**Background**

Small and mid-sized offices need low storage along walls and under windows. Binders in daily use should stay within reach, supplies should be out of sight, and the top should hold a printer. The product is a free-standing office sideboard: a closed cupboard beside an open bay, in white and light grey to match office desks. It is a middle-priced product, made to order, about 200 a year. Our own staff deliver and place it.

**Goals**

- Hold at least 32 A4 lever-arch files upright (320 mm high, 290 deep, 80 wide), shared between cupboard and bay.
- Carry 25 kg on each storage level. No level may sag more than 1/200 of its span.
- Carry 50 kg spread over the top, including a 25 kg printer with a footprint 400 mm deep.
- Let the user change the storage heights in the cupboard by hand.
- Open the cupboard at least 90 degrees. It must stay shut without a lock.

**Constraints**

- At most 1800 mm wide, 550 mm deep over everything that projects, and 830 mm high, to pass under window sills.
- At most 75 kg empty, for two people to carry.
- No wall fixing. Empty and with the cupboard fully open, it must not tip when 200 N presses down 50 mm from a door's outer edge.
- Floors are up to 8 mm out of level over the cabinet's length.
- It gets pushed about for cleaning: 200 N sideways on any one support.
- Dry, heated offices; visible surfaces are wiped with a damp cloth.
- The maker is a furniture shop with saws, CNC machining, presses, edge finishing, a spray booth and a joinery bench. Its regular suppliers cover sheet materials, timber, glass, metalwork, upholstery and furniture fittings.

## Design

**What the brief comes down to**

Two rows of files set the height, the printer sets the depth, and sag sets the spans. Tipping sets the weight at the rear. Fully loaded, the cabinet carries 50 kg on top and 25 kg on each of four levels, 150 kg in all.

**1. Two equal bays, two file rows each**

A divider in the middle of a 1600 mm cabinet leaves two bays 773 mm wide. Each row takes nine files (720 mm) with 53 mm to spare, so four rows hold 36.

- One undivided 1564 mm bay loses. An 18 mm shelf under 50 kg would sag about 49 mm, against 7.8 allowed.
- Three bays would also hold 36 files and sag less, but they need another upright, another shelf and more feet.

The height adds up as 30 for feet, 18 floor, 324 clear, 18 shelf, 324 clear, 18 rail and 18 top: 750 mm. The top is 460 mm deep, which leaves room around the printer.

**2. 18 mm faced board throughout**

Melamine-faced MDF comes in both colours and wipes clean without painting. The shelves decide the thickness. The loose one in the cupboard, taken here as bare board, spans 757 mm between its pegs and is 410 mm deep, so I = 410 × 18³/12 = 199,000 mm⁴. With E = 2500 N/mm², 25 kg gives 5 × 250 × 757³/(384 × 2500 × 199,000) = 2.8 mm. Its own weight adds 0.5. The limit is 3.8. At 16 mm the load alone would give 4.0, and on the open shelf, taken as a plain beam, 4.2 of 3.9.

**3. A heavy back instead of a wall anchor**

The back is 18 mm board set between the ends. It stiffens the carcass, holds the open shelf's rear edge and puts 14 kg where it resists tipping.

With both doors open, the cabinet's 647 N acts about 179 mm behind the tipping line. A load 50 mm from the left door's edge acts about 423 mm in front of it. It tips at 647 × 179/423 = 274 N. A 3 mm hardboard back would take 11 kg off the rear, and the same sum gives about 165 N, under the 200 required.

**4. Two doors, hung over the uprights**

A single door would be 805 mm wide and bring the tipping load below 140 N. Two doors of 401 × 698 mm weigh about 4 kg each.

- Each hangs on two bought concealed hinges that open to about 100 degrees. Their springs hold the door shut, so there is no catch.
- The 35 mm cup bores are 12.5 deep and leave 5.5 mm of board, so the front stays clean.
- The hinges sit 498 mm apart. A 200 N push down near the door's edge puts about 200 × 350/498 = 140 N on each, across the plate's two screws.
- Gaps are 3 mm between the doors and 2 mm under the top. Four 2 mm bumpers take the closing.
- The handles are bought zinc bows on 96 mm centres, with 19 mm for the fingers at the middle.

**5. Keeping the top off the doors**

The top reaches forward flush with the door fronts, so its front edge must not sag through the 2 mm gap. A flat rail, 80 × 18 mm, is glued and screwed beneath it behind the doors. That 80 mm strip becomes 36 mm thick and eight times as stiff (36³/18³). The rail also gives the upper bumpers a seat.

**6. Joints that clamp themselves**

Fourteen seams each get two cam connectors and two glued 8 × 30 beech dowels. The dowels locate the panels and carry shear; the cams draw the joint shut and hold it while the glue sets. Dowels alone would need a press large enough for a 1600 mm carcass, occupied until the glue sets. The price is a carcass that does not come apart again.

**7. Six feet on steel plates**

Each M8 levelling foot turns in a weld nut on a 3 mm plate under the floor panel. The corner plates reach 13 mm under the ends, so the ends stand on steel instead of hanging on their joints.

- With the foot fully out, a 200 N shove acts 35 mm below the floor panel. The worst screw sees 200 × 35 × 34/(34² + 20² + 6²) = 150 N.
- A pair of feet beside the divider halves the floor panel's span.
- The front one of that pair stands 30 mm behind the carcass front. At 70 mm, like the corner feet, the tipping load would fall to about 216 N.
- Five feet turn by their 17 mm flats. The rear middle one is out of reach, so a 4 mm key turns it from inside the cupboard, through a capped hole.

**8. One loose shelf, one fixed**

The open shelf is fixed on three sides. The cupboard shelf lies on four pegged pins in rows of 5 mm holes at 32 mm pitch, and moves up to 96 mm either way by hand.

As bare board the cupboard shelf would sag 3.3 mm when new, and creep past its 3.8 mm limit after years at full load. So a 12 × 8 mm steel flat is let flush into each of its long edges, midway in the thickness. The two have I = 2 × 8 × 12³/12 = 2304 mm⁴. Load and shelf weigh 303 N, and the steel alone would sag 5 × 303 × 757³/(384 × 210,000 × 2304) = 3.5 mm under them, however far the board creeps. That leaves 324 − 3.5 = 320.5 mm for the files below. With the board's help the new shelf sags 1.8 mm.

**Making**

- Panels and doors: cut from 2440 × 1220 mm sheet on a CNC router, face holes drilled on the same machine, edge holes on a horizontal borer. Only the divider and the floor panel are drilled from both faces and have to be turned over. At 200 a year this needs no special tooling. It asks for plain rectangles and stock drill sizes. The loose shelf's long edges are grooved on the saw.
- Edges: 24 strips of 1 mm PVC, glued hot and trimmed. The one over the shelf's steel goes on with contact glue, because steel chills hot glue. Panels are cut smaller to suit.
- Bought: hinges, handles, cams, bolts, dowels, shelf pins, steel flats cut to length, feet, plates, screws, caps and bumpers.

**Assembly**

1. Glue the steel into the loose shelf. Band the panels; fit bolts, dowels, hinge plates and shelf pins. Glue and screw the rail to the top.
2. Join the open shelf to the divider, then add the back and the floor panel.
3. Push on both ends, then the top, locking the cams at each step.
4. Screw on the foot plates, turn in the feet, and cap the key hole and the exposed cams.
5. Lay the loose shelf on its pegs and stick on the bumpers.
6. Fit hinges and handles to the doors, hang them, level the cabinet and set the gaps.

**Check against the brief**

| Target | Verdict |
|---|---|
| 32 files | Met: 36 |
| 320 mm file height | Met only on nominal sizes, away from the shelf pins: 320.5 mm or more with the shelves loaded, under the open shelf only when new. Board and drilling tolerances and that shelf's creep have still to be added up; if they take more than the spare 0.5, the carcass must be made taller, for which the 830 mm limit has room. Under the pins it is also 320.5, but 319.7 for a file that also stands on the key-hole cap. The 53 mm spare per row keeps files clear |
| Sag 1/200 under 25 kg | Met when new and loaded: loose shelf 1.8 of 3.8 mm; open shelf at most 3.5 of 3.9; floor 3.7 of 4.0 mm, taken as a plain beam over the 800 mm between feet. After years at full load the loose shelf's steel still holds it to 3.5. The open shelf and the floor have no steel, and their creep isn't shown: it must be worked out before release, and steel let into their front edges if they pass the limit |
| 50 kg on top, with printer | To be tested: estimated sag over the doors 0.6 mm spread, 0.8 under the printer, against a 2 mm gap. Creep comes on top and is still to be calculated; if it closes the gap, the rail needs steel too |
| Printer 400 mm deep | Met: 460 |
| Heights changed by hand | Met; the shelf must be tilted to pass between the open doors |
| Opens 90 degrees, stays shut | Met: about 100, held by springs |
| Width, depth, height | Met: 1600, 486 over the handles, 755 with the feet fully out |
| 75 kg | Met: 0.0836 m³ × 750 kg/m³ plus about 2 kg of fittings and 1.2 kg of shelf steel = 66 kg |
| Tipping at 200 N | To be tested: 274 N calculated |
| Floor 8 mm out | Met: 10 mm between feet |
| 200 N on one foot | To be tested: 150 N on the worst screw, estimated hold 500 N |
| Wiped surfaces | Met: faced or banded wherever they show |
| Middle price | Not costed: suppliers' prices and shop hours are needed first |

**Weak spots**

- The top is no seat. 50 kg on one spot of the front edge sags an estimated 3.5 mm and rests on the doors.
- A level pull of about 154 N at the top (647 × 179/750) tips the empty cabinet with its doors open. Before release it must pass the trade's stability tests for office storage, and get ballast at the rear if it falls short. The tests must show how much; the 75 kg limit leaves about 9 kg for it.
- The model doesn't have any ballast at the rear.

design.py (build123d, millimetres) builds the pieces and their assembly, and ends with product, the parts list, where each made piece names the folder of its shop programs. Its other words: bodies: what moves as one, the first standing still; joins: how the copies of a body hold; joints: a tree, each at 0 in the pose drawn; holds_by: the pair that keeps a setting, or hand, or load; stops: copies that meet at the end of a range; loops: pins that close a linkage; order: each copy with the way it comes from, and how far; show: about six seconds of the product at work; comes_out: pulls right out; carries: the load of its use; yearly: how many are made in a year; spec: the ratings, loads, sizes and flows of such a product.

FILE: design.py
"""Office sideboard: a two-door cupboard and an open bay, in edge-banded board joined by cams and dowels."""
from collections import namedtuple
from math import sqrt

from build123d import *


# Carcass. Its x runs to the right from the middle of the divider, its y backward from the front edge of the uprights.
HEADING = 90  # the cabinet stands with its doors toward +x
WIDTH, DEPTH, HEIGHT = 1600, 460, 750
BOARD = 18
BAND, BAND_BREAK = 1, 0.5
BAND_HALF = [(BOARD / 2, 0), (BOARD / 2, BAND - BAND_BREAK), (BOARD / 2 - BAND_BREAK, BAND)]
BAND_SECTION = BAND_HALF + [(-y, z) for y, z in reversed(BAND_HALF)]
FOOT_H = 30
BUMPER_D, BUMPER_H, BUMPER_IN = 8, 2, 20
CASE_D = DEPTH - BOARD - BUMPER_H
INSIDE = WIDTH / 2 - BOARD
FLOOR, CEILING = FOOT_H + BOARD, HEIGHT - BOARD
MID_Z = (FOOT_H + CEILING) / 2
BACK_Y = CASE_D - BOARD  # the inset back stiffens the carcass and is the counterweight to the open doors
SHELF_Z = MID_Z - BOARD / 2  # every compartment takes upright A4 lever-arch files, 320 high
SHELF_PLAY, SHELF_SETBACK = 1, 10  # cupboard shelf
SHELF_BAR_L, SHELF_BAR_H, SHELF_BAR_W = 765, 12, 8  # steel in its long edges holds it when the board creeps
# A flat rail, glued and screwed under the top, keeps it from sagging onto the doors and takes their bumpers
RAIL_W, RAIL_SCREW_PITCH, RAIL_SCREW_COUNT, RAIL_SCREW_L = 80, 224, 4, 30

# Doors and handles
REVEAL, DOOR_GAP = 2, 3
OVERLAY = BOARD - REVEAL
MEET_X = -(INSIDE + BOARD / 2) / 2
DOOR_W = MEET_X + INSIDE + OVERLAY - DOOR_GAP / 2
DOOR_H = CEILING - FOOT_H - 2 * REVEAL
HANDLE_IN = 50
HANDLE_L, HANDLE_H, HANDLE_W = 120, 26, 12
HANDLE_SPAN, HANDLE_T, HANDLE_TIP, HANDLE_R = 84, 7, 3, 3
BOW_RISE, ARCH_RISE = HANDLE_H - HANDLE_TIP, HANDLE_H - HANDLE_T  # the outer arc, and the one behind the fingers
BOW_R = HANDLE_L ** 2 / (8 * BOW_RISE) + BOW_RISE / 2
ARCH_R = HANDLE_SPAN ** 2 / (8 * ARCH_RISE) + ARCH_RISE / 2
BOW_Y, ARCH_Y = HANDLE_H - BOW_R, ARCH_RISE - ARCH_R
HANDLE_PITCH = 96  # standard handle centres
M4, M4_CLEAR, M4_DEPTH, HANDLE_SCREW_L = 4, 4.5, 8, 25

# Hole rows of the 32 mm system
ROW_D, ROW_PITCH, ROW_FRONT, ROW_DEPTH, ROW_HOLES = 5, 32, 37, 9, 7
ROW_YS = (ROW_FRONT, ROW_FRONT + 10 * ROW_PITCH)
SHELF_PIN_D, SHELF_PIN_L, SPOON_L, SPOON_W, SPOON_T = 4.9, 8, 12, 8, 3.5
PEG_D, PEG_H, PEG_OUT, PEG_HOLE_DEPTH = 3, 4, 8, 6

# Cam connectors of 15 mm at a drilling distance of 34, and 8 x 30 dowels
CAM_D, CAM_DEPTH, CAM_EDGE, CAM_PLAY = 15, 13.5, 34, 0.1
CAM_TRACK_R, CAM_THROW, CAM_SLOT, CAM_KEY = 4.5, 1, 4, 4
PIN_HOLE, PIN_SHANK, PIN_SHANK_L, PIN_NECK, PIN_HEAD, PIN_HEAD_L = 8, 7.5, 25, 3.6, 6.5, 3
PIN_THREAD, PIN_THREAD_L, PIN_PILOT, PIN_PILOT_DEPTH = 4.2, 11, 3, 12
DOWEL_HOLE, DOWEL_L, DOWEL_PLAY, DOWEL_IN_FACE, DOWEL_IN_EDGE = 8, 30, 0.1, 12, 20  # flutes left off
CAP_D, CAP_T, CAP_GRIP = 17, 0.8, 0.2
DOWEL_TO_CAM, BACK_DOWEL_IN, SHELF_DOWEL_IN = 2 * ROW_PITCH, 320, 192

# Concealed hinge, full overlay: 35 mm cup with the 48/6 screw pattern, plate on the 32 mm system
# Its x runs from the upright's inner face into the cupboard, its y from the upright's front edge backward.
HINGE_IN = 100
CUP_D, CUP_H, CUP_BORE_DEPTH, CUP_EDGE, CUP_PLAY = 35, 12, 12.5, 4.5, 0.2
CUP_X = CUP_EDGE + CUP_D / 2 - OVERLAY
CUP_SCREWS = [(CUP_X + 6, side * 24) for side in (-1, 1)]
CUP_WALL, CUP_POCKET, FLANGE_T, WING_W = 1, 30, 2, 16
PLATE_T, SADDLE_H, SADDLE_L, HEIGHT_SET, DEPTH_SET = 3, 10, 36, 2, 2
SIDE_SCREW_Y, ARM_SCREW_Y, ARM_SCREW_L, TAIL_H = 27, 49, 8, SADDLE_H + 2
SIDE_SCREW_D, SIDE_SCREW_L, SIDE_NECK_D, SIDE_THREAD_L, LIP_T = 6, 12, 3, 4, 1.5
ARM_W, ARM_H, ARM_L, LINK_W, LINK_T, LINK_PLAY, PIVOT_D, EYE_D = 14.4, 20, 58, 12, 2, 0.1, 2, 4
LINK_ROOM = LINK_W + 2 * LINK_PLAY
Link = namedtuple("Link", "arm cup bow")
LONG_LINK, SHORT_LINK = Link((16, 8), (-6, -2.5), 4), Link((17, -9), (-0.5, -6), 3.5)
CUP_SWING = 142.5  # of the cup on the long link; the door then stands at about 100 degrees
SCREW_D, SCREW_L, SCREW_CLEAR, SCREW_PILOT, SCREW_PILOT_DEPTH = 3.5, 16, 3.8, 2.5, 14.6

# Levelling feet
FOOT_IN, FOOT_SIDE, PAD_D, PAD_TOP_D, PAD_ROUND_H = 70, 30, 30, 26, 11
MID_FOOT_IN = 30  # the front one of the middle pair stands well forward, against tipping
# Each foot turns in the weld nut of a steel plate, which is screwed under the bottom and reaches under the upright
FOOT_PLATE_L, FOOT_PLATE_W, FOOT_PLATE_T, NUT_AF, NUT_H = 50, 40, 3, 13, 6.5
FOOT_SCREWS = [(0, -14), (0, 14), (18, 0)]
STUD_D, STUD_PITCH, STUD_L, STUD_KEY, STUD_HOLE, STUD_HOLE_DEPTH = 8, 1.25, 20, 4, 10, 12
FOOT_TRAVEL, PAD_AF = 5, 17
PAD_H = FOOT_H - FOOT_PLATE_T - NUT_H - FOOT_TRAVEL
HOLE_CAP_D, HOLE_CAP_L = 13, 5  # the rear middle foot is keyed from inside the cupboard, through a capped hole

Panel = namedtuple("Panel", "centre size")
Seam = namedtuple("Seam", "edge face pins dowels")
X, Y, Z = Vector(1, 0, 0), Vector(0, 1, 0), Vector(0, 0, 1)
STANDING, HANGING = (Align.CENTER, Align.CENTER, Align.MIN), (Align.CENTER, Align.CENTER, Align.MAX)


def panel(*spans):
    """A board without its bands, from its extent along x, y and z."""
    return Panel(Vector([(a + b) / 2 for a, b in spans]), Vector([b - a for a, b in spans]))


def facing(point, normal, x_dir=None):
    """A place on a face, with z pointing out of it."""
    return Plane(point, x_dir=x_dir, z_dir=normal).location


def seam(edge, face, middle, length, into, cam_side, inset=ROW_FRONT):
    """One panel's edge butts on another's face, with two cam pins and two dowels that point into the edge."""
    def pair(offset):
        return [facing(middle, into, cam_side) * Pos(0, side * offset) for side in (-1, 1)]
    return Seam(edge, face, pair(length / 2 - inset - DOWEL_TO_CAM), pair(length / 2 - inset))


BANDED, IN_CUPBOARD = (BAND, CASE_D - BAND), (SHELF_PLAY - INSIDE, -BOARD / 2 - SHELF_PLAY)
TOP = panel((BAND - WIDTH / 2, WIDTH / 2 - BAND), (CASE_D - DEPTH + BAND, CASE_D - BAND), (CEILING, HEIGHT))
LEFT_END = panel((-WIDTH / 2, -INSIDE), BANDED, (FOOT_H + BAND, CEILING))
RIGHT_END = panel((INSIDE, WIDTH / 2), BANDED, (FOOT_H + BAND, CEILING))
BOTTOM = panel((-INSIDE, INSIDE), BANDED, (FOOT_H, FLOOR))
DIVIDER = panel((-BOARD / 2, BOARD / 2), (BAND, BACK_Y), (FLOOR, CEILING))
BACK = panel((-INSIDE, INSIDE), (BACK_Y, CASE_D), (FLOOR, CEILING))
RAIL = panel(IN_CUPBOARD, (BAND, BAND + RAIL_W), (CEILING - BOARD, CEILING))
OPEN_SHELF = panel((BOARD / 2, INSIDE), (BAND, BACK_Y), (SHELF_Z, SHELF_Z + BOARD))
CUPBOARD_SHELF = panel(IN_CUPBOARD, (SHELF_SETBACK + BAND, BACK_Y - SHELF_PLAY), (SHELF_Z, SHELF_Z + BOARD))
DOOR = panel((BAND - OVERLAY, DOOR_W - OVERLAY - BAND), (-BUMPER_H - BOARD, -BUMPER_H), (BAND - DOOR_H / 2, DOOR_H / 2 - BAND))

SEAMS = [
    seam(BOTTOM, LEFT_END, BOTTOM.centre - X * INSIDE, CASE_D, X, -Z),
    seam(BOTTOM, RIGHT_END, BOTTOM.centre + X * INSIDE, CASE_D, -X, -Z),
    seam(OPEN_SHELF, DIVIDER, (BOARD / 2, CASE_D / 2, MID_Z), CASE_D, X, -Z),
    seam(OPEN_SHELF, RIGHT_END, (INSIDE, CASE_D / 2, MID_Z), CASE_D, -X, -Z),
    seam(OPEN_SHELF, BACK, (OPEN_SHELF.centre.X, BACK_Y, MID_Z), OPEN_SHELF.size.X, -Y, -Z, SHELF_DOWEL_IN),
    seam(DIVIDER, BACK, BACK.centre - Y * BOARD / 2, BACK.size.Z, -Y, -X),
    seam(DIVIDER, BOTTOM, (0, CASE_D / 2, FLOOR), CASE_D, Z, -X),
    seam(DIVIDER, TOP, (0, CASE_D / 2, CEILING), CASE_D, -Z, -X),
    seam(BACK, LEFT_END, BACK.centre - X * INSIDE, BACK.size.Z, X, -Y),
    seam(BACK, RIGHT_END, BACK.centre + X * INSIDE, BACK.size.Z, -X, -Y),
    seam(BACK, BOTTOM, (0, BACK.centre.Y, FLOOR), BACK.size.X, Z, -Y, BACK_DOWEL_IN),
    seam(BACK, TOP, (0, BACK.centre.Y, CEILING), BACK.size.X, -Z, -Y, BACK_DOWEL_IN),
    seam(LEFT_END, TOP, (LEFT_END.centre.X, CASE_D / 2, CEILING), CASE_D, -Z, X),
    seam(RIGHT_END, TOP, (RIGHT_END.centre.X, CASE_D / 2, CEILING), CASE_D, -Z, -X),
]
CAM_ON_PIN = Pos(BOARD / 2, 0, CAM_EDGE) * Rot(0, 90, 0)

# The right door is the left one turned upside down; what follows is placed from these two.
LEFT, RIGHT = SIDES = [Pos(-INSIDE, 0, MID_Z), Pos(-BOARD / 2, 0, MID_Z) * Rot(0, 180, 0)]
HINGES = [Pos(0, 0, side * (DOOR_H / 2 - HINGE_IN)) for side in (-1, 1)]
CUP_PILOTS = [hinge * facing((x, -BUMPER_H, z), Y) for hinge in HINGES for x, z in CUP_SCREWS]
PLATE_PILOTS = [hinge * facing((0, ROW_FRONT, side * ROW_PITCH / 2), X) for hinge in HINGES for side in (-1, 1)]
HANDLE_X = DOOR_W - OVERLAY - HANDLE_IN
HANDLE_HOLES = [facing((HANDLE_X, -BUMPER_H, side * HANDLE_PITCH / 2), Y) for side in (-1, 1)]
RAIL_SCREWS = [facing(RAIL.centre - Z * BOARD / 2, -Z, X) * place for place in GridLocations(RAIL_SCREW_PITCH, 0, RAIL_SCREW_COUNT, 1)]

# A foot's z points down from the bottom's underside, and its x away from the upright that it carries.
FEET = [facing((x, y, FOOT_H), -Z, away) for x, away, front in (
    (FOOT_SIDE - WIDTH / 2, X, FOOT_IN), (-FOOT_SIDE, -X, MID_FOOT_IN), (WIDTH / 2 - FOOT_SIDE, -X, FOOT_IN))
    for y in (front, CASE_D - FOOT_IN)]
FOOT_PILOTS = [foot * Pos(*screw) for foot in FEET for screw in FOOT_SCREWS]
KEY_HOLE = facing((-FOOT_SIDE, CASE_D - FOOT_IN, FLOOR), Z)


def shelf_rows(x, normal, count=ROW_HOLES):
    return [facing((x, y, SHELF_Z - ROW_D / 2 + (k - count // 2) * ROW_PITCH), normal, Z) for y in ROW_YS for k in range(count)]


SHELF_PINS = shelf_rows(-INSIDE, X, 1) + shelf_rows(-BOARD / 2, -X, 1)
PEG_ON_PIN = Pos(ROW_D / 2, 0, PEG_OUT) * Rot(0, 90, 0)


def edge_of(board, normal, along):
    """The middle of a panel's edge, where its band lies."""
    return facing(board.centre + normal * abs(board.size.dot(normal)) / 2, normal, along)


SHELF_BARS = [edge_of(CUPBOARD_SHELF, way, X) for way in (-Y, Y)]


def drill(board, places, diameter, depth):
    with Locations([Pos(-board.centre) * place for place in places]):
        Hole(diameter / 2, depth)


def drill_seams(board):
    for joint in SEAMS:
        if joint.face is board:
            drill(board, joint.pins, PIN_PILOT, PIN_PILOT_DEPTH)
            drill(board, joint.dowels, DOWEL_HOLE, DOWEL_IN_FACE)
        if joint.edge is board:
            drill(board, [pin * CAM_ON_PIN for pin in joint.pins], CAM_D, CAM_DEPTH)
            drill(board, joint.pins, PIN_HOLE, CAM_EDGE)
            drill(board, joint.dowels, DOWEL_HOLE, DOWEL_IN_EDGE)


def make_top():
    with BuildPart() as top:
        Box(*TOP.size)
        drill_seams(TOP)
        drill(TOP, [Pos(0, 0, BOARD) * screw for screw in RAIL_SCREWS], SCREW_PILOT, SCREW_PILOT_DEPTH)
    return top.part


def make_left_end():
    with BuildPart() as end:
        Box(*LEFT_END.size)
        drill_seams(LEFT_END)
        drill(LEFT_END, shelf_rows(-INSIDE, X), ROW_D, ROW_DEPTH)
        drill(LEFT_END, [LEFT * pilot for pilot in PLATE_PILOTS], SCREW_PILOT, SCREW_PILOT_DEPTH)
    return end.part


def make_right_end():
    with BuildPart() as end:
        Box(*RIGHT_END.size)
        drill_seams(RIGHT_END)
    return end.part


def make_bottom():
    with BuildPart() as bottom:
        Box(*BOTTOM.size)
        drill_seams(BOTTOM)
        drill(BOTTOM, FEET, STUD_HOLE, STUD_HOLE_DEPTH)
        drill(BOTTOM, [KEY_HOLE], STUD_HOLE, BOARD)
        drill(BOTTOM, FOOT_PILOTS, SCREW_PILOT, SCREW_PILOT_DEPTH)
    return bottom.part


def make_divider():
    with BuildPart() as divider:
        Box(*DIVIDER.size)
        drill_seams(DIVIDER)
        drill(DIVIDER, shelf_rows(-BOARD / 2, -X), ROW_D, ROW_DEPTH)
        drill(DIVIDER, [RIGHT * pilot for pilot in PLATE_PILOTS], SCREW_PILOT, SCREW_PILOT_DEPTH)
    return divider.part


def make_back():
    with BuildPart() as back:
        Box(*BACK.size)
        drill_seams(BACK)
    return back.part


def make_rail():
    with BuildPart() as rail:
        Box(*RAIL.size)
        with Locations([Pos(-RAIL.centre) * screw for screw in RAIL_SCREWS]):
            CounterSinkHole(SCREW_CLEAR / 2, SCREW_D, BOARD, 90)
    return rail.part


def make_open_shelf():
    with BuildPart() as shelf:
        Box(*OPEN_SHELF.size)
        drill_seams(OPEN_SHELF)
    return shelf.part


def make_cupboard_shelf():
    with BuildPart() as shelf:
        Box(*CUPBOARD_SHELF.size)
        drill(CUPBOARD_SHELF, [pin * PEG_ON_PIN for pin in SHELF_PINS], ROW_D, PEG_HOLE_DEPTH)
        with Locations([Pos(-CUPBOARD_SHELF.centre) * bar for bar in SHELF_BARS]):
            Box(CUPBOARD_SHELF.size.X, SHELF_BAR_H, SHELF_BAR_W, align=HANGING, mode=Mode.SUBTRACT)
    return shelf.part


def make_door():
    with BuildPart() as door:
        Box(*DOOR.size)
        drill(DOOR, [hinge * facing((CUP_X, -BUMPER_H, 0), Y) for hinge in HINGES], CUP_D, CUP_BORE_DEPTH)
        drill(DOOR, CUP_PILOTS, SCREW_PILOT, SCREW_PILOT_DEPTH)
        drill(DOOR, HANDLE_HOLES, M4_CLEAR, BOARD)
    return door.part


def make_band(length):
    """PVC edge band along x, glued at z = 0, with its outer edges eased."""
    with BuildPart() as band:
        with BuildSketch(Plane.YZ):
            Polygon(*BAND_SECTION, align=None)
        extrude(amount=length / 2, both=True)
    return band.part


def make_top_long_band():
    return make_band(WIDTH)


def make_top_short_band():
    return make_band(TOP.size.Y)


def make_end_band():
    return make_band(LEFT_END.size.Z)


def make_end_short_band():
    return make_band(CASE_D)


def make_bottom_band():
    return make_band(BOTTOM.size.X)


def make_divider_band():
    return make_band(DIVIDER.size.Z)


def make_rail_band():
    return make_band(RAIL.size.X)


def make_open_shelf_band():
    return make_band(OPEN_SHELF.size.X)


def make_cupboard_shelf_band():
    return make_band(CUPBOARD_SHELF.size.X)


def make_door_long_band():
    return make_band(DOOR_H)


def make_door_short_band():
    return make_band(DOOR.size.X)


# Bought fittings: their bores and hole patterns are the trade's; the rest follows no one make

def make_handle():
    """A bow along x that stands on y = 0: the crescent between two arcs, with rounded edges."""
    with BuildPart() as handle:
        with BuildSketch():
            with Locations((0, BOW_Y)):
                Circle(BOW_R)
            with Locations((0, ARCH_Y)):
                Circle(ARCH_R, mode=Mode.SUBTRACT)
        extrude(amount=HANDLE_W / 2, both=True)
        fillet(handle.edges().filter_by(GeomType.CIRCLE), HANDLE_R)
        Box(HANDLE_L, 2 * HANDLE_H, 2 * HANDLE_W, align=(Align.CENTER, Align.MIN, Align.CENTER), mode=Mode.INTERSECT)
        with Locations(Plane.XZ), GridLocations(HANDLE_PITCH, 0, 2, 1):
            Hole(M4 / 2, M4_DEPTH)
    return handle.part


def make_cam():
    """Drawn locked: the pin comes from +x, and the eccentric track bears behind its head."""
    mouth = PIN_HEAD + 0.5
    with BuildPart() as cam:
        Cylinder((CAM_D - CAM_PLAY) / 2, CAM_DEPTH, align=HANGING)
        with BuildSketch(Plane.XY.offset((mouth - BOARD) / 2)):
            with Locations((-CAM_THROW, 0)):
                Circle(CAM_TRACK_R)
                Rectangle(CAM_D, mouth, align=(Align.MAX, Align.CENTER))
        extrude(amount=-CAM_DEPTH, mode=Mode.SUBTRACT)
        with Locations((0, (mouth - CAM_D) / 2, -BOARD / 2)):
            Box(CAM_D, CAM_D, CAM_SLOT, mode=Mode.SUBTRACT)
        with BuildSketch():
            RegularPolygon(CAM_KEY / 2, 6, major_radius=False)
        extrude(amount=-CAM_KEY, mode=Mode.SUBTRACT)
    return cam.part


def make_cam_pin():
    head_z = CAM_EDGE + CAM_THROW - sqrt(CAM_TRACK_R ** 2 - (PIN_HEAD ** 2 - CAM_SLOT ** 2) / 4)
    with BuildPart() as pin:
        Cylinder(PIN_THREAD / 2, PIN_THREAD_L, align=HANGING)
        Cylinder(PIN_SHANK / 2, PIN_SHANK_L, align=STANDING)
        Cylinder(PIN_NECK / 2, head_z, align=STANDING)
        with Locations((0, 0, head_z)):
            Cylinder(PIN_HEAD / 2, PIN_HEAD_L, align=STANDING)
        with Locations((0, 0, head_z + PIN_HEAD_L)):
            Box(PIN_HEAD, 1, PIN_HEAD_L, mode=Mode.SUBTRACT)
    return pin.part


def make_cam_cap():
    with BuildPart() as cap:
        Cylinder(CAP_D / 2, CAP_T, align=STANDING)
        chamfer(cap.edges().sort_by(Axis.Z)[-1], CAP_T / 2)
        with BuildSketch():
            RegularPolygon((CAM_KEY + CAP_GRIP) / 2, 6, major_radius=False)
        extrude(amount=1 - CAM_KEY)
    return cap.part


def make_hole_cap():
    with BuildPart() as cap:
        Cylinder(HOLE_CAP_D / 2, CAP_T, align=STANDING)
        chamfer(cap.edges().sort_by(Axis.Z)[-1], CAP_T / 2)
        Cylinder((STUD_HOLE + CAP_GRIP) / 2, HOLE_CAP_L, align=HANGING)
        Cylinder(STUD_D / 2, HOLE_CAP_L, align=HANGING, mode=Mode.SUBTRACT)
    return cap.part


def make_dowel():
    with BuildPart() as dowel:
        Cylinder((DOWEL_HOLE - DOWEL_PLAY) / 2, DOWEL_L, align=STANDING)
        chamfer(dowel.edges().filter_by(GeomType.CIRCLE), 1)
    return dowel.part


def make_shelf_pin():
    """The plain shank is pushed into the upright; the shelf lies on the spoon, which faces +x, and the peg keeps it from sliding."""
    with BuildPart() as pin:
        Cylinder(SHELF_PIN_D / 2, SHELF_PIN_L, align=HANGING)
        chamfer(pin.edges().sort_by(Axis.Z)[0], 0.5)
        with BuildSketch(Plane.YZ.offset(ROW_D / 2)) as spoon:
            Rectangle(SPOON_W, SPOON_L, align=(Align.CENTER, Align.MIN))
            fillet(spoon.vertices().group_by(Axis.Y)[-1], SPOON_T)
        extrude(amount=-SPOON_T)
        with Locations(PEG_ON_PIN):
            Cylinder(PEG_D / 2, PEG_H, align=STANDING)
    return pin.part


def make_shelf_bar():
    """A steel flat along x, let in flush with the shelf's edge at z = 0."""
    with BuildPart() as bar:
        Box(SHELF_BAR_L, SHELF_BAR_H, SHELF_BAR_W, align=HANGING)
    return bar.part

def make_hinge_cup():
    door_back = Plane((0, -BUMPER_H, 0), x_dir=X, z_dir=Y)
    with BuildPart() as cup:
        with Locations(door_back * Pos(CUP_X, 0)):
            Cylinder((CUP_D - CUP_PLAY) / 2, CUP_H, align=HANGING)
            Cylinder(CUP_D / 2 + CUP_WALL, CUP_WALL, align=STANDING)
        with BuildSketch(door_back):
            SlotCenterPoint((CUP_SCREWS[0][0], 0), CUP_SCREWS[1], WING_W)
        extrude(amount=FLANGE_T)
        with BuildSketch(door_back.offset(CUP_WALL - CUP_H)):
            with Locations((CUP_X, 0)):
                Rectangle(CUP_POCKET, LINK_ROOM)
                Rectangle(CUP_POCKET / 2, ARM_W + 1, align=(Align.MIN, Align.CENTER))
        extrude(amount=CUP_H + FLANGE_T, mode=Mode.SUBTRACT)
        with Locations(door_back.offset(FLANGE_T)), Locations(CUP_SCREWS):
            CounterSinkHole(SCREW_CLEAR / 2, SCREW_D, FLANGE_T, 90)
        with Locations(LONG_LINK.cup, SHORT_LINK.cup):
            Cylinder(PIVOT_D / 2, ARM_W)
    return cup.part


def make_link(link):
    with BuildPart() as strap:
        with BuildSketch():
            with BuildLine():
                SagittaArc(link.arm, link.cup, link.bow)
            trace(line_width=LINK_T)
            with Locations(link.arm, link.cup):
                Circle(EYE_D / 2)
                Circle((PIVOT_D + LINK_PLAY) / 2, mode=Mode.SUBTRACT)
        extrude(amount=LINK_W / 2, both=True)
    return strap.part


def make_hinge_long_link():
    return make_link(LONG_LINK)


def make_hinge_short_link():
    return make_link(SHORT_LINK)

def make_hinge_arm():
    """A channel that slides over the plate's saddle. The side screw carries its front; the arm screw clamps its forked tail."""
    nose, throat, tail = SHORT_LINK.arm[1] - 2.5, ROW_FRONT - SADDLE_L / 2, ARM_SCREW_Y - 2 * M4
    with BuildPart() as arm:
        with BuildSketch() as outline:
            Polygon((14, nose), (ARM_H, nose), (ARM_H, tail - 6), (TAIL_H, tail), (TAIL_H, ARM_L), (PLATE_T + 1, ARM_L),
                    (PLATE_T + 1, throat), (13, 6), align=None)
            fillet(outline.vertices(), 2.4)
        extrude(amount=ARM_W / 2, both=True)
        with BuildSketch():
            Polygon((0, nose), (ARM_H, nose), (ARM_H, -5), (ARM_H - 1, -5), (ARM_H - 1, throat - 3),
                    (ARM_H - SIDE_THREAD_L, throat - 3), (ARM_H - SIDE_THREAD_L, tail - 7), (SADDLE_H, tail - 2),
                    (SADDLE_H, ARM_L), (0, ARM_L), align=None)
        extrude(amount=LINK_ROOM / 2, both=True, mode=Mode.SUBTRACT)
        with BuildSketch(Plane.YZ):
            SlotCenterPoint((ARM_L, 0), (ARM_SCREW_Y - DEPTH_SET, 0), M4_CLEAR)
        extrude(amount=ARM_H, mode=Mode.SUBTRACT)
        with Locations(LONG_LINK.arm, SHORT_LINK.arm):
            Cylinder(PIVOT_D / 2, ARM_W)
        with Locations(Plane.YZ * Pos(SIDE_SCREW_Y, 0, ARM_H)):
            Hole(SIDE_SCREW_D / 2)
    return arm.part


def make_hinge_side_screw():
    """Its grooved foot is caught under the saddle's lips, so that turning it rocks the arm and sets the door's overlay."""
    with BuildPart() as screw:
        Cylinder(SIDE_SCREW_D / 2, SIDE_SCREW_L, align=STANDING)
        Cylinder(SIDE_NECK_D / 2, LIP_T, align=HANGING)
        with Locations((0, 0, -LIP_T)):
            Cylinder(SIDE_SCREW_D / 2, LIP_T, align=HANGING)
        with Locations((0, 0, SIDE_SCREW_L)):
            Box(1, SIDE_SCREW_D, LIP_T, align=HANGING, mode=Mode.SUBTRACT)
    return screw.part


def make_hinge_plate():
    """Its countersunk oval holes set the door's height; the T-slot in its saddle takes the side screw's foot."""
    # the fine serrations that hold the arm's tail on the saddle are left off
    seat = Plane((0, ROW_FRONT, 0), x_dir=Z, z_dir=X)
    with BuildPart() as plate:
        with BuildSketch(seat):
            SlotCenterToCenter(ROW_PITCH, WING_W)
            with GridLocations(ROW_PITCH, 0, 2, 1):
                SlotCenterToCenter(2 * HEIGHT_SET, SCREW_CLEAR, mode=Mode.SUBTRACT)
        extrude(amount=PLATE_T)
        chamfer(plate.faces().sort_by(Axis.X)[-1].inner_wires().edges(), SCREW_D - SCREW_CLEAR / 2)
        with Locations(seat):
            Box(LINK_ROOM, SADDLE_L, SADDLE_H, align=STANDING)
        with Locations(Plane.YZ * Pos(ARM_SCREW_Y, 0, SADDLE_H)):
            Hole(M4 / 2)
        for top, width, depth in ((SADDLE_H, SIDE_NECK_D, LIP_T), (SADDLE_H - LIP_T, SIDE_SCREW_D, LIP_T + LINK_PLAY)):
            with BuildSketch(Plane.YZ.offset(top)):
                SlotCenterPoint((ROW_FRONT - SADDLE_L / 2, 0), (SIDE_SCREW_Y + DEPTH_SET, 0), width + 2 * LINK_PLAY)
            extrude(amount=-depth, mode=Mode.SUBTRACT)
    return plate.part


def make_wood_screw(length):
    with BuildPart() as screw:
        with BuildSketch(Plane.XZ):
            Polygon((0, 0), (0, -length), (0.15, -length), (SCREW_D / 2, 1.2 * SCREW_D - length),
                    (SCREW_D / 2, -SCREW_D / 2), (SCREW_D, 0), align=None)
        revolve()
    return screw.part


def make_fitting_screw():
    return make_wood_screw(SCREW_L)


def make_rail_screw():
    return make_wood_screw(RAIL_SCREW_L)


def make_pan_screw(length):
    with BuildPart() as screw:
        Cylinder(M4, 3.1, align=STANDING)
        fillet(screw.edges().sort_by(Axis.Z)[-1], 1.6)
        Cylinder(M4 / 2, length, align=HANGING)
    return screw.part


def make_handle_screw():
    return make_pan_screw(HANDLE_SCREW_L)


def make_arm_screw():
    return make_pan_screw(ARM_SCREW_L)


def make_bumper():
    with BuildPart() as bumper:
        Cone(BUMPER_D / 2 - 0.65, BUMPER_D / 2, BUMPER_H, align=HANGING)
    return bumper.part


def make_foot_plate():
    """It lies on the board at z = 0."""
    with BuildPart() as plate:
        with BuildSketch():
            RectangleRounded(FOOT_PLATE_L, FOOT_PLATE_W, 2 * FOOT_PLATE_T)
        extrude(amount=FOOT_PLATE_T)
        with BuildSketch(Plane.XY.offset(FOOT_PLATE_T)):
            RegularPolygon(NUT_AF / 2, 6, major_radius=False)
        extrude(amount=NUT_H)
        Hole(STUD_D / 2)
        with Locations((0, 0, FOOT_PLATE_T)), Locations(FOOT_SCREWS):
            CounterSinkHole(SCREW_CLEAR / 2, SCREW_D, FOOT_PLATE_T, 90)
    return plate.part


def make_foot():
    """The pad has flats for a spanner, and the stud a socket for a key."""
    with BuildPart() as foot:
        Cone(PAD_D / 2, PAD_TOP_D / 2, PAD_ROUND_H, align=STANDING)
        fillet(foot.edges().filter_by(GeomType.CIRCLE), 2)
        with BuildSketch():
            RegularPolygon(PAD_AF / 2, 6, major_radius=False)
        extrude(amount=PAD_H)
        Cylinder(STUD_D / 2, PAD_H + STUD_L, align=STANDING)
        with BuildSketch(Plane.XY.offset(PAD_H + STUD_L)):
            RegularPolygon(STUD_KEY / 2, 6, major_radius=False)
        extrude(amount=-STUD_KEY, mode=Mode.SUBTRACT)
    return foot.part


HINGE_PLACES = [side * hinge for side in SIDES for hinge in HINGES]
BUMPERS = [facing((MEET_X + side * BUMPER_IN, 0, board.centre.Z), Y) for board in (BOTTOM, RAIL) for side in (-1, 1)]

if __name__ == "__main__":
    cam, cam_pin, cam_cap, dowel, screw = make_cam(), make_cam_pin(), make_cam_cap(), make_dowel(), make_fitting_screw()
    assembly = Compound(children=[
        Location(TOP.centre) * make_top(),  # Top-1
        Location(LEFT_END.centre) * make_left_end(),  # Left end-1
        Location(RIGHT_END.centre) * make_right_end(),  # Right end-1
        Location(BOTTOM.centre) * make_bottom(),  # Bottom-1
        Location(DIVIDER.centre) * make_divider(),  # Divider-1
        Location(BACK.centre) * make_back(),  # Back-1
        Location(RAIL.centre) * make_rail(),  # Rail-1
        Location(OPEN_SHELF.centre) * make_open_shelf(),  # Open shelf-1
        Location(CUPBOARD_SHELF.centre) * make_cupboard_shelf(),  # Cupboard shelf-1
        *[side * Location(DOOR.centre) * make_door() for side in SIDES],  # Door
        *[side * Pos(HANDLE_X, -BUMPER_H - BOARD) * Rot(0, 90, 180) * make_handle() for side in SIDES],  # Handle
        *[edge_of(TOP, way, X) * make_top_long_band() for way in (-Y, Y)],  # Top long band
        *[edge_of(TOP, way, Y) * make_top_short_band() for way in (-X, X)],  # Top short band
        *[edge_of(end, way, Z) * make_end_band() for end in (LEFT_END, RIGHT_END) for way in (-Y, Y)],  # End band
        *[edge_of(end, -Z, Y) * make_end_short_band() for end in (LEFT_END, RIGHT_END)],  # End short band
        *[edge_of(BOTTOM, way, X) * make_bottom_band() for way in (-Y, Y)],  # Bottom band
        edge_of(DIVIDER, -Y, Z) * make_divider_band(),  # Divider band-1
        edge_of(RAIL, -Y, X) * make_rail_band(),  # Rail band-1
        edge_of(OPEN_SHELF, -Y, X) * make_open_shelf_band(),  # Open shelf band-1
        edge_of(CUPBOARD_SHELF, -Y, X) * make_cupboard_shelf_band(),  # Cupboard shelf band-1
        *[side * edge_of(DOOR, way, Z) * make_door_long_band() for side in SIDES for way in (-X, X)],  # Door long band
        *[side * edge_of(DOOR, way, X) * make_door_short_band() for side in SIDES for way in (-Z, Z)],  # Door short band
        *[pin * cam_pin for joint in SEAMS for pin in joint.pins],  # Cam pin
        *[pin * CAM_ON_PIN * cam for joint in SEAMS for pin in joint.pins],  # Cam
        *[pin * CAM_ON_PIN * cam_cap for joint in SEAMS if joint.edge is not BOTTOM for pin in joint.pins],  # Cam cap
        *[place * Pos(0, 0, -DOWEL_IN_FACE) * dowel for joint in SEAMS for place in joint.dowels],  # Dowel
        *[place * make_shelf_pin() for place in SHELF_PINS],  # Shelf pin
        *[place * make_shelf_bar() for place in SHELF_BARS],  # Shelf bar
        *[place * make_hinge_plate() for place in HINGE_PLACES],  # Hinge plate
        *[place * make_hinge_arm() for place in HINGE_PLACES],  # Hinge arm
        *[place * facing((SADDLE_H, SIDE_SCREW_Y, 0), X) * make_hinge_side_screw() for place in HINGE_PLACES],  # Hinge side screw
        *[place * make_hinge_long_link() for place in HINGE_PLACES],  # Hinge long link
        *[place * make_hinge_short_link() for place in HINGE_PLACES],  # Hinge short link
        *[place * make_hinge_cup() for place in HINGE_PLACES],  # Hinge cup
        *[place * facing((TAIL_H, ARM_SCREW_Y, 0), X) * make_arm_screw() for place in HINGE_PLACES],  # Arm screw
        *[side * pilot * Pos(0, 0, FLANGE_T) * screw for side in SIDES for pilot in CUP_PILOTS],  # Cup screw
        *[side * pilot * Pos(0, 0, PLATE_T) * screw for side in SIDES for pilot in PLATE_PILOTS],  # Plate screw
        *[side * hole * make_handle_screw() for side in SIDES for hole in HANDLE_HOLES],  # Handle screw
        *[place * make_bumper() for place in BUMPERS],  # Bumper
        *[place * make_rail_screw() for place in RAIL_SCREWS],  # Rail screw
        *[place * make_foot_plate() for place in FEET],  # Foot plate
        *[pilot * Pos(0, 0, FOOT_PLATE_T) * screw for pilot in FOOT_PILOTS],  # Foot screw
        *[place * Pos(0, 0, FOOT_H) * Rot(180, 0, 0) * make_foot() for place in FEET],  # Foot
        KEY_HOLE * make_hole_cap(),  # Hole cap-1
    ]).move(Rot(0, 0, HEADING))


def copies(piece, numbers):
    return [f"{piece}-{n}" for n in numbers]


def headed(vector):
    return vector.rotate(Axis.Z, HEADING)


def put(names, way, travel=60, **more):
    return {"put": [names] if isinstance(names, str) else names, "from": headed(way), "travel": travel, **more}


def outward(place):
    return place.z_axis.direction


def axis_of(place, sense=1):
    return {"at": headed(place.position), "axis": headed(outward(place) * sense)}


def thread(male, d, pitch, start, end):
    return {"male": male, "d": d, "pitch": pitch, "from": start, "to": end}


CARCASS = {"Top-1": TOP, "Left end-1": LEFT_END, "Right end-1": RIGHT_END, "Bottom-1": BOTTOM, "Divider-1": DIVIDER,
           "Back-1": BACK, "Rail-1": RAIL, "Open shelf-1": OPEN_SHELF, "Cupboard shelf-1": CUPBOARD_SHELF}
CONNECTORS = list(enumerate([(joint, pin) for joint in SEAMS for pin in joint.pins], 1))
CAPPED = list(enumerate([(n, pin) for n, (joint, pin) in CONNECTORS if joint.edge is not BOTTOM], 1))
BANDS = {  # each panel's bands, with the steel under them, and the side that they come from
    "Top-1": {"Top short band-1": -X, "Top short band-2": X, "Top long band-1": -Y, "Top long band-2": Y},
    "Left end-1": {"End band-1": -Y, "End band-2": Y, "End short band-1": -Z},
    "Right end-1": {"End band-3": -Y, "End band-4": Y, "End short band-2": -Z},
    "Bottom-1": {"Bottom band-1": -Y, "Bottom band-2": Y},
    "Divider-1": {"Divider band-1": -Y},
    "Rail-1": {"Rail band-1": -Y},
    "Open shelf-1": {"Open shelf band-1": -Y},
    "Cupboard shelf-1": {"Shelf bar-1": -Y, "Shelf bar-2": Y, "Cupboard shelf band-1": -Y},
    "Door-1": {"Door short band-1": -Z, "Door short band-2": Z, "Door long band-1": -X, "Door long band-2": X},
    "Door-2": {"Door short band-3": Z, "Door short band-4": -Z, "Door long band-3": X, "Door long band-4": -X},
}
FOOT_NUMBERS = range(1, len(FEET) + 1)
HINGED = {"Left end-1": ((1, 2), range(1, 5), X), "Divider-1": ((3, 4), range(5, 9), -X)}  # hinges, their screws, side
DOORS = [("left door", 1, (1, 2), range(1, 5)), ("right door", 2, (3, 4), range(5, 9))]
HINGE_PARTS = ("Hinge arm", "Hinge side screw", "Hinge long link", "Hinge short link", "Hinge cup")


def banded(name):
    return [{"put": [name]}, *[put(strip, way) for strip, way in BANDS.get(name, {}).items()]]


def fitted_panel(name):
    """On the bench a panel gets its bands, cam pins, dowels, rail, hinge plates and shelf pins."""
    steps = banded(name)
    steps += [put([f"Cam pin-{n}", f"Dowel-{n}"], outward(pin)) for n, (joint, pin) in CONNECTORS if joint.face is CARCASS[name]]
    if name == "Top-1":
        steps += [fitted_panel("Rail-1"), put("@fitted Rail-1", -Z), put(copies("Rail screw", range(1, RAIL_SCREW_COUNT + 1)), -Z)]
    if name in HINGED:
        pair, screws, way = HINGED[name]
        steps += [put(copies("Hinge plate", pair) + copies("Shelf pin", pair), way),
                  put(copies("Plate screw", screws) + copies("Arm screw", pair), way)]
    return {"group": f"fitted {name}", "steps": steps}


def fitted_door(name, n, pair, screws):
    return {"group": name, "steps": [
        *banded(f"Door-{n}"), *[put([f"{part}-{k}" for part in HINGE_PARTS], Y) for k in pair],
        put(copies("Cup screw", screws), Y, 100), put(f"Handle-{n}", -Y), put(copies("Handle screw", pair), Y, 100)]}


def carcass_steps(*sequence):
    """Each panel is pushed home, and the cams of the seams that it closes are dropped in and given half a turn."""
    steps, there, loose = [], [], dict(CONNECTORS)
    for name, way in sequence:
        steps += [fitted_panel(name), put(f"@fitted {name}", way)]
        there.append(CARCASS[name])
        for n in [n for n, (joint, pin) in loose.items() if joint.edge in there and joint.face in there]:
            place = loose.pop(n)[1] * CAM_ON_PIN
            steps.append(put(f"Cam-{n}", outward(place), turn={**axis_of(place), "angle": 180}))
    return steps


def pivot(n, point):
    return axis_of(HINGE_PLACES[n - 1] * Pos(*point), -1)


WHITE, GREY, NICKEL = "#f0f0f6 plastic", "#cbc8c3 plastic", "nickel"
HINGE = {"bought": "concealed hinge, 35 mm cup, full overlay, 100 degrees, self-closing, slide-on", "material": "steel", "finish": NICKEL}
FINISHES = {
    WHITE: ["Top", "Door", "Top long band", "Top short band", "Door long band", "Door short band"],
    GREY: ["Left end", "Right end", "Bottom", "Divider", "Back", "Rail", "Open shelf", "Cupboard shelf",
           "End band", "End short band", "Bottom band", "Divider band", "Rail band", "Open shelf band", "Cupboard shelf band"],
}

product = {
    "name": "Office sideboard cabinet",
    "yearly": 200,
    "pieces": {
        **{name: {"folder": name.lower().replace(" ", "_"), "material": "PVC" if name.endswith("band") else "MDF", "finish": finish}
           for finish, names in FINISHES.items() for name in names},
        "Handle": {"bought": f"bow handle, {HANDLE_PITCH} mm centres, M4, die-cast, satin silver", "material": "zinc", "finish": "aluminium",
                   "threads": [thread(False, M4, 0.7, [x, 0, 0], [x, M4_DEPTH, 0]) for x in (-HANDLE_PITCH / 2, HANDLE_PITCH / 2)]},
        **{part: HINGE for part in ("Hinge long link", "Hinge short link", "Hinge cup")},
        "Hinge arm": {**HINGE, "threads": [thread(False, SIDE_SCREW_D, 1, [ARM_H, SIDE_SCREW_Y, 0], [ARM_H - SIDE_THREAD_L, SIDE_SCREW_Y, 0])]},
        "Hinge side screw": {**HINGE, "threads": [thread(True, SIDE_SCREW_D, 1, [0, 0, SIDE_SCREW_L], [0, 0, 0])]},
        "Hinge plate": {"bought": "mounting plate for concealed hinge, 37/32", "material": "steel", "finish": NICKEL,
                        "threads": [thread(False, M4, 0.7, [SADDLE_H, ARM_SCREW_Y, 0], [0, ARM_SCREW_Y, 0])]},
        "Cam": {"bought": "furniture connector cam 15 x 13.5 for 18 mm board", "material": "zinc", "finish": "zinc"},
        "Cam pin": {"bought": "furniture connector bolt 34, wood thread for a 3 mm hole", "material": "steel", "finish": "zinc steel",
                    "threads": [thread(True, PIN_THREAD, -1.8, [0, 0, 0], [0, 0, -PIN_THREAD_L])]},
        "Cam cap": {"bought": "cover cap 17 for connector cam", "material": "HDPE", "finish": GREY},
        "Dowel": {"bought": "fluted beech dowel 8 x 30", "material": "beech", "finish": "beech"},
        "Shelf pin": {"bought": "pegged plug-in shelf support for a 5 mm hole", "material": "steel", "finish": NICKEL},
        "Shelf bar": {"bought": f"steel flat {SHELF_BAR_H} x {SHELF_BAR_W}, zinc-plated, cut to {SHELF_BAR_L}", "material": "steel",
                      "finish": "zinc steel"},
        **{name: {"bought": f"WOOD {SCREW_D}x{SCREW_L}"} for name in ("Cup screw", "Plate screw", "Foot screw")},
        "Rail screw": {"bought": f"WOOD {SCREW_D}x{RAIL_SCREW_L}"},
        "Handle screw": {"bought": f"ISO7045 M{M4}x{HANDLE_SCREW_L}"},
        "Arm screw": {"bought": f"ISO7045 M{M4}x{ARM_SCREW_L}"},
        "Bumper": {"bought": f"FOOT {BUMPER_D}x{BUMPER_H}"},
        "Foot plate": {"bought": f"screw-on plate for a levelling foot, with M{STUD_D} weld nut", "material": "steel", "finish": "zinc steel",
                       "threads": [thread(False, STUD_D, STUD_PITCH, [0, 0, FOOT_PLATE_T + NUT_H], [0, 0, 0])]},
        "Foot": {"bought": f"levelling foot {PAD_D}, steel stud M{STUD_D} x {STUD_L} with hexagon socket", "material": "steel", "grams": 24,
                 "finish": "black plastic", "threads": [thread(True, STUD_D, STUD_PITCH, [0, 0, PAD_H], [0, 0, PAD_H + STUD_L])]},
        "Hole cap": {"bought": f"cover cap {HOLE_CAP_D} for a {STUD_HOLE} mm hole", "material": "HDPE", "finish": GREY},
    },
    "bodies": {
        "carcass": list(CARCASS),
        **{name: [f"Door-{n}", f"Handle-{n}", *BANDS[f"Door-{n}"], *copies("Hinge cup", pair), *copies("Handle screw", pair),
                  *copies("Cup screw", screws)] for name, n, pair, screws in DOORS},
        **{f"{link} link {n}": [f"Hinge {link} link-{n}"] for link in ("long", "short") for n in range(1, 5)},
        **{f"foot {n}": [f"Foot-{n}"] for n in FOOT_NUMBERS},
    },

    "joins": [
        *[[strip, name, "glue"] for name, strips in BANDS.items() for strip in strips],
        *[[f"Dowel-{n}", name, "glue"] for n, (joint, pin) in CONNECTORS for name, board in CARCASS.items()
          if board in (joint.edge, joint.face)],
        ["Rail-1", "Top-1", "glue"],
        # the bumpers are self-adhesive
        *[[bumper, "Bottom band-1", "glue"] for bumper in copies("Bumper", (1, 2))],
        *[[bumper, "Rail band-1", "glue"] for bumper in copies("Bumper", (3, 4))],
        *[[f"Cam cap-{k}", f"Cam-{n}", "press"] for k, (n, pin) in CAPPED],
        ["Hole cap-1", "Bottom-1", "press"],
        # shelf pins lie in their holes, kept there by the shelf on their pegs; with the shelf lifted, fingers pull them out
        *[["Cupboard shelf-1", f"Shelf pin-{n}", "rests"] for n in range(1, 5)],
    ],
    "joints": [
        # the links swing under 50 degrees, led by the loops; the hinges' clamped side, depth and height settings are no joints
        *[{"name": f"{name} link {n}", "type": "hinge", "on": "carcass", "moves": f"{name} link {n}", **pivot(n, link.arm)}
          for name, link in (("long", LONG_LINK), ("short", SHORT_LINK)) for n in range(1, 5)],
        *[{"name": name, "type": "hinge", "on": f"long link {pair[0]}", "moves": name, **pivot(pair[0], LONG_LINK.cup),
           "range": [0, CUP_SWING], "holds_by": [f"Hinge cup-{pair[0]}", f"Hinge long link-{pair[0]}"]}
          for name, n, pair, screws in DOORS],
        # a foot levels within FOOT_TRAVEL each way and comes out beyond; in use it stays on the floor and the carcass moves
        *[{"name": f"level {n}", "type": "screw", "on": "carcass", "moves": f"foot {n}", **axis_of(place, -1),
           "pitch": STUD_PITCH, "range": [360 * rise / STUD_PITCH for rise in (FOOT_TRAVEL - STUD_L - 1, FOOT_TRAVEL)],
           "comes_out": True} for n, place in enumerate(FEET, 1)],
    ],
    "loops": [{"between": [f"{size} link {k}", name], **pivot(k, link.cup)} for name, n, (first, second), screws in DOORS
              for size, link, k in (("short", SHORT_LINK, first), ("short", SHORT_LINK, second), ("long", LONG_LINK, second))],
    "stops": [
        # each door lands on two bumpers and is stopped by both its hinges; one of each is named
        *[{"joint": name, "at": 0, "between": [f"Door-{n}", f"Bumper-{n}"]} for name, n, pair, screws in DOORS],
        *[{"joint": name, "at": CUP_SWING, "between": [f"Hinge cup-{pair[0]}", f"Hinge long link-{pair[0]}"]}
          for name, n, pair, screws in DOORS],
    ],

    "order": [
        # bands go on overlong with hot-melt glue (contact glue over steel) and are trimmed flush; here they come cut to length
        *carcass_steps(("Divider-1", Z), ("Open shelf-1", X), ("Back-1", Y), ("Bottom-1", -Z),
                       ("Left end-1", -X), ("Right end-1", X), ("Top-1", Z)),
        put(copies("Foot plate", FOOT_NUMBERS), -Z),
        put(copies("Foot screw", range(1, len(FOOT_PILOTS) + 1)), -Z),
        put(copies("Foot", FOOT_NUMBERS), -Z),
        put("Hole cap-1", Z),
        *[put(f"Cam cap-{k}", outward(pin * CAM_ON_PIN)) for k, (n, pin) in CAPPED],
        fitted_panel("Cupboard shelf-1"),
        {"put": ["@fitted Cupboard shelf-1"], "path": [headed(Z * BOARD), headed(-Y * DEPTH)]},
        put(copies("Bumper", range(1, 5)), -Y),
        # the doors are hung standing open
        *[step for door in DOORS for step in (fitted_door(*door), put(f"@{door[0]}", -Y, 100))],
    ],
    "show": [
        {"move": {"left door": CUP_SWING}, "seconds": 1.5},
        {"move": {"right door": CUP_SWING}, "seconds": 1.5},
        {"move": {"right door": 0}, "seconds": 1.5},
        {"move": {"left door": 0}, "seconds": 1.5},
    ],
    "carries": [{"on": ["Top-1"], "newtons": 500}, {"on": ["Open shelf-1"], "newtons": 250},
                {"on": ["Cupboard shelf-1"], "newtons": 250}, {"on": ["Bottom-1"], "newtons": 500}],
    "spec": {"size": [WIDTH, DEPTH + HANDLE_H, HEIGHT]},  # over the top and handles
}
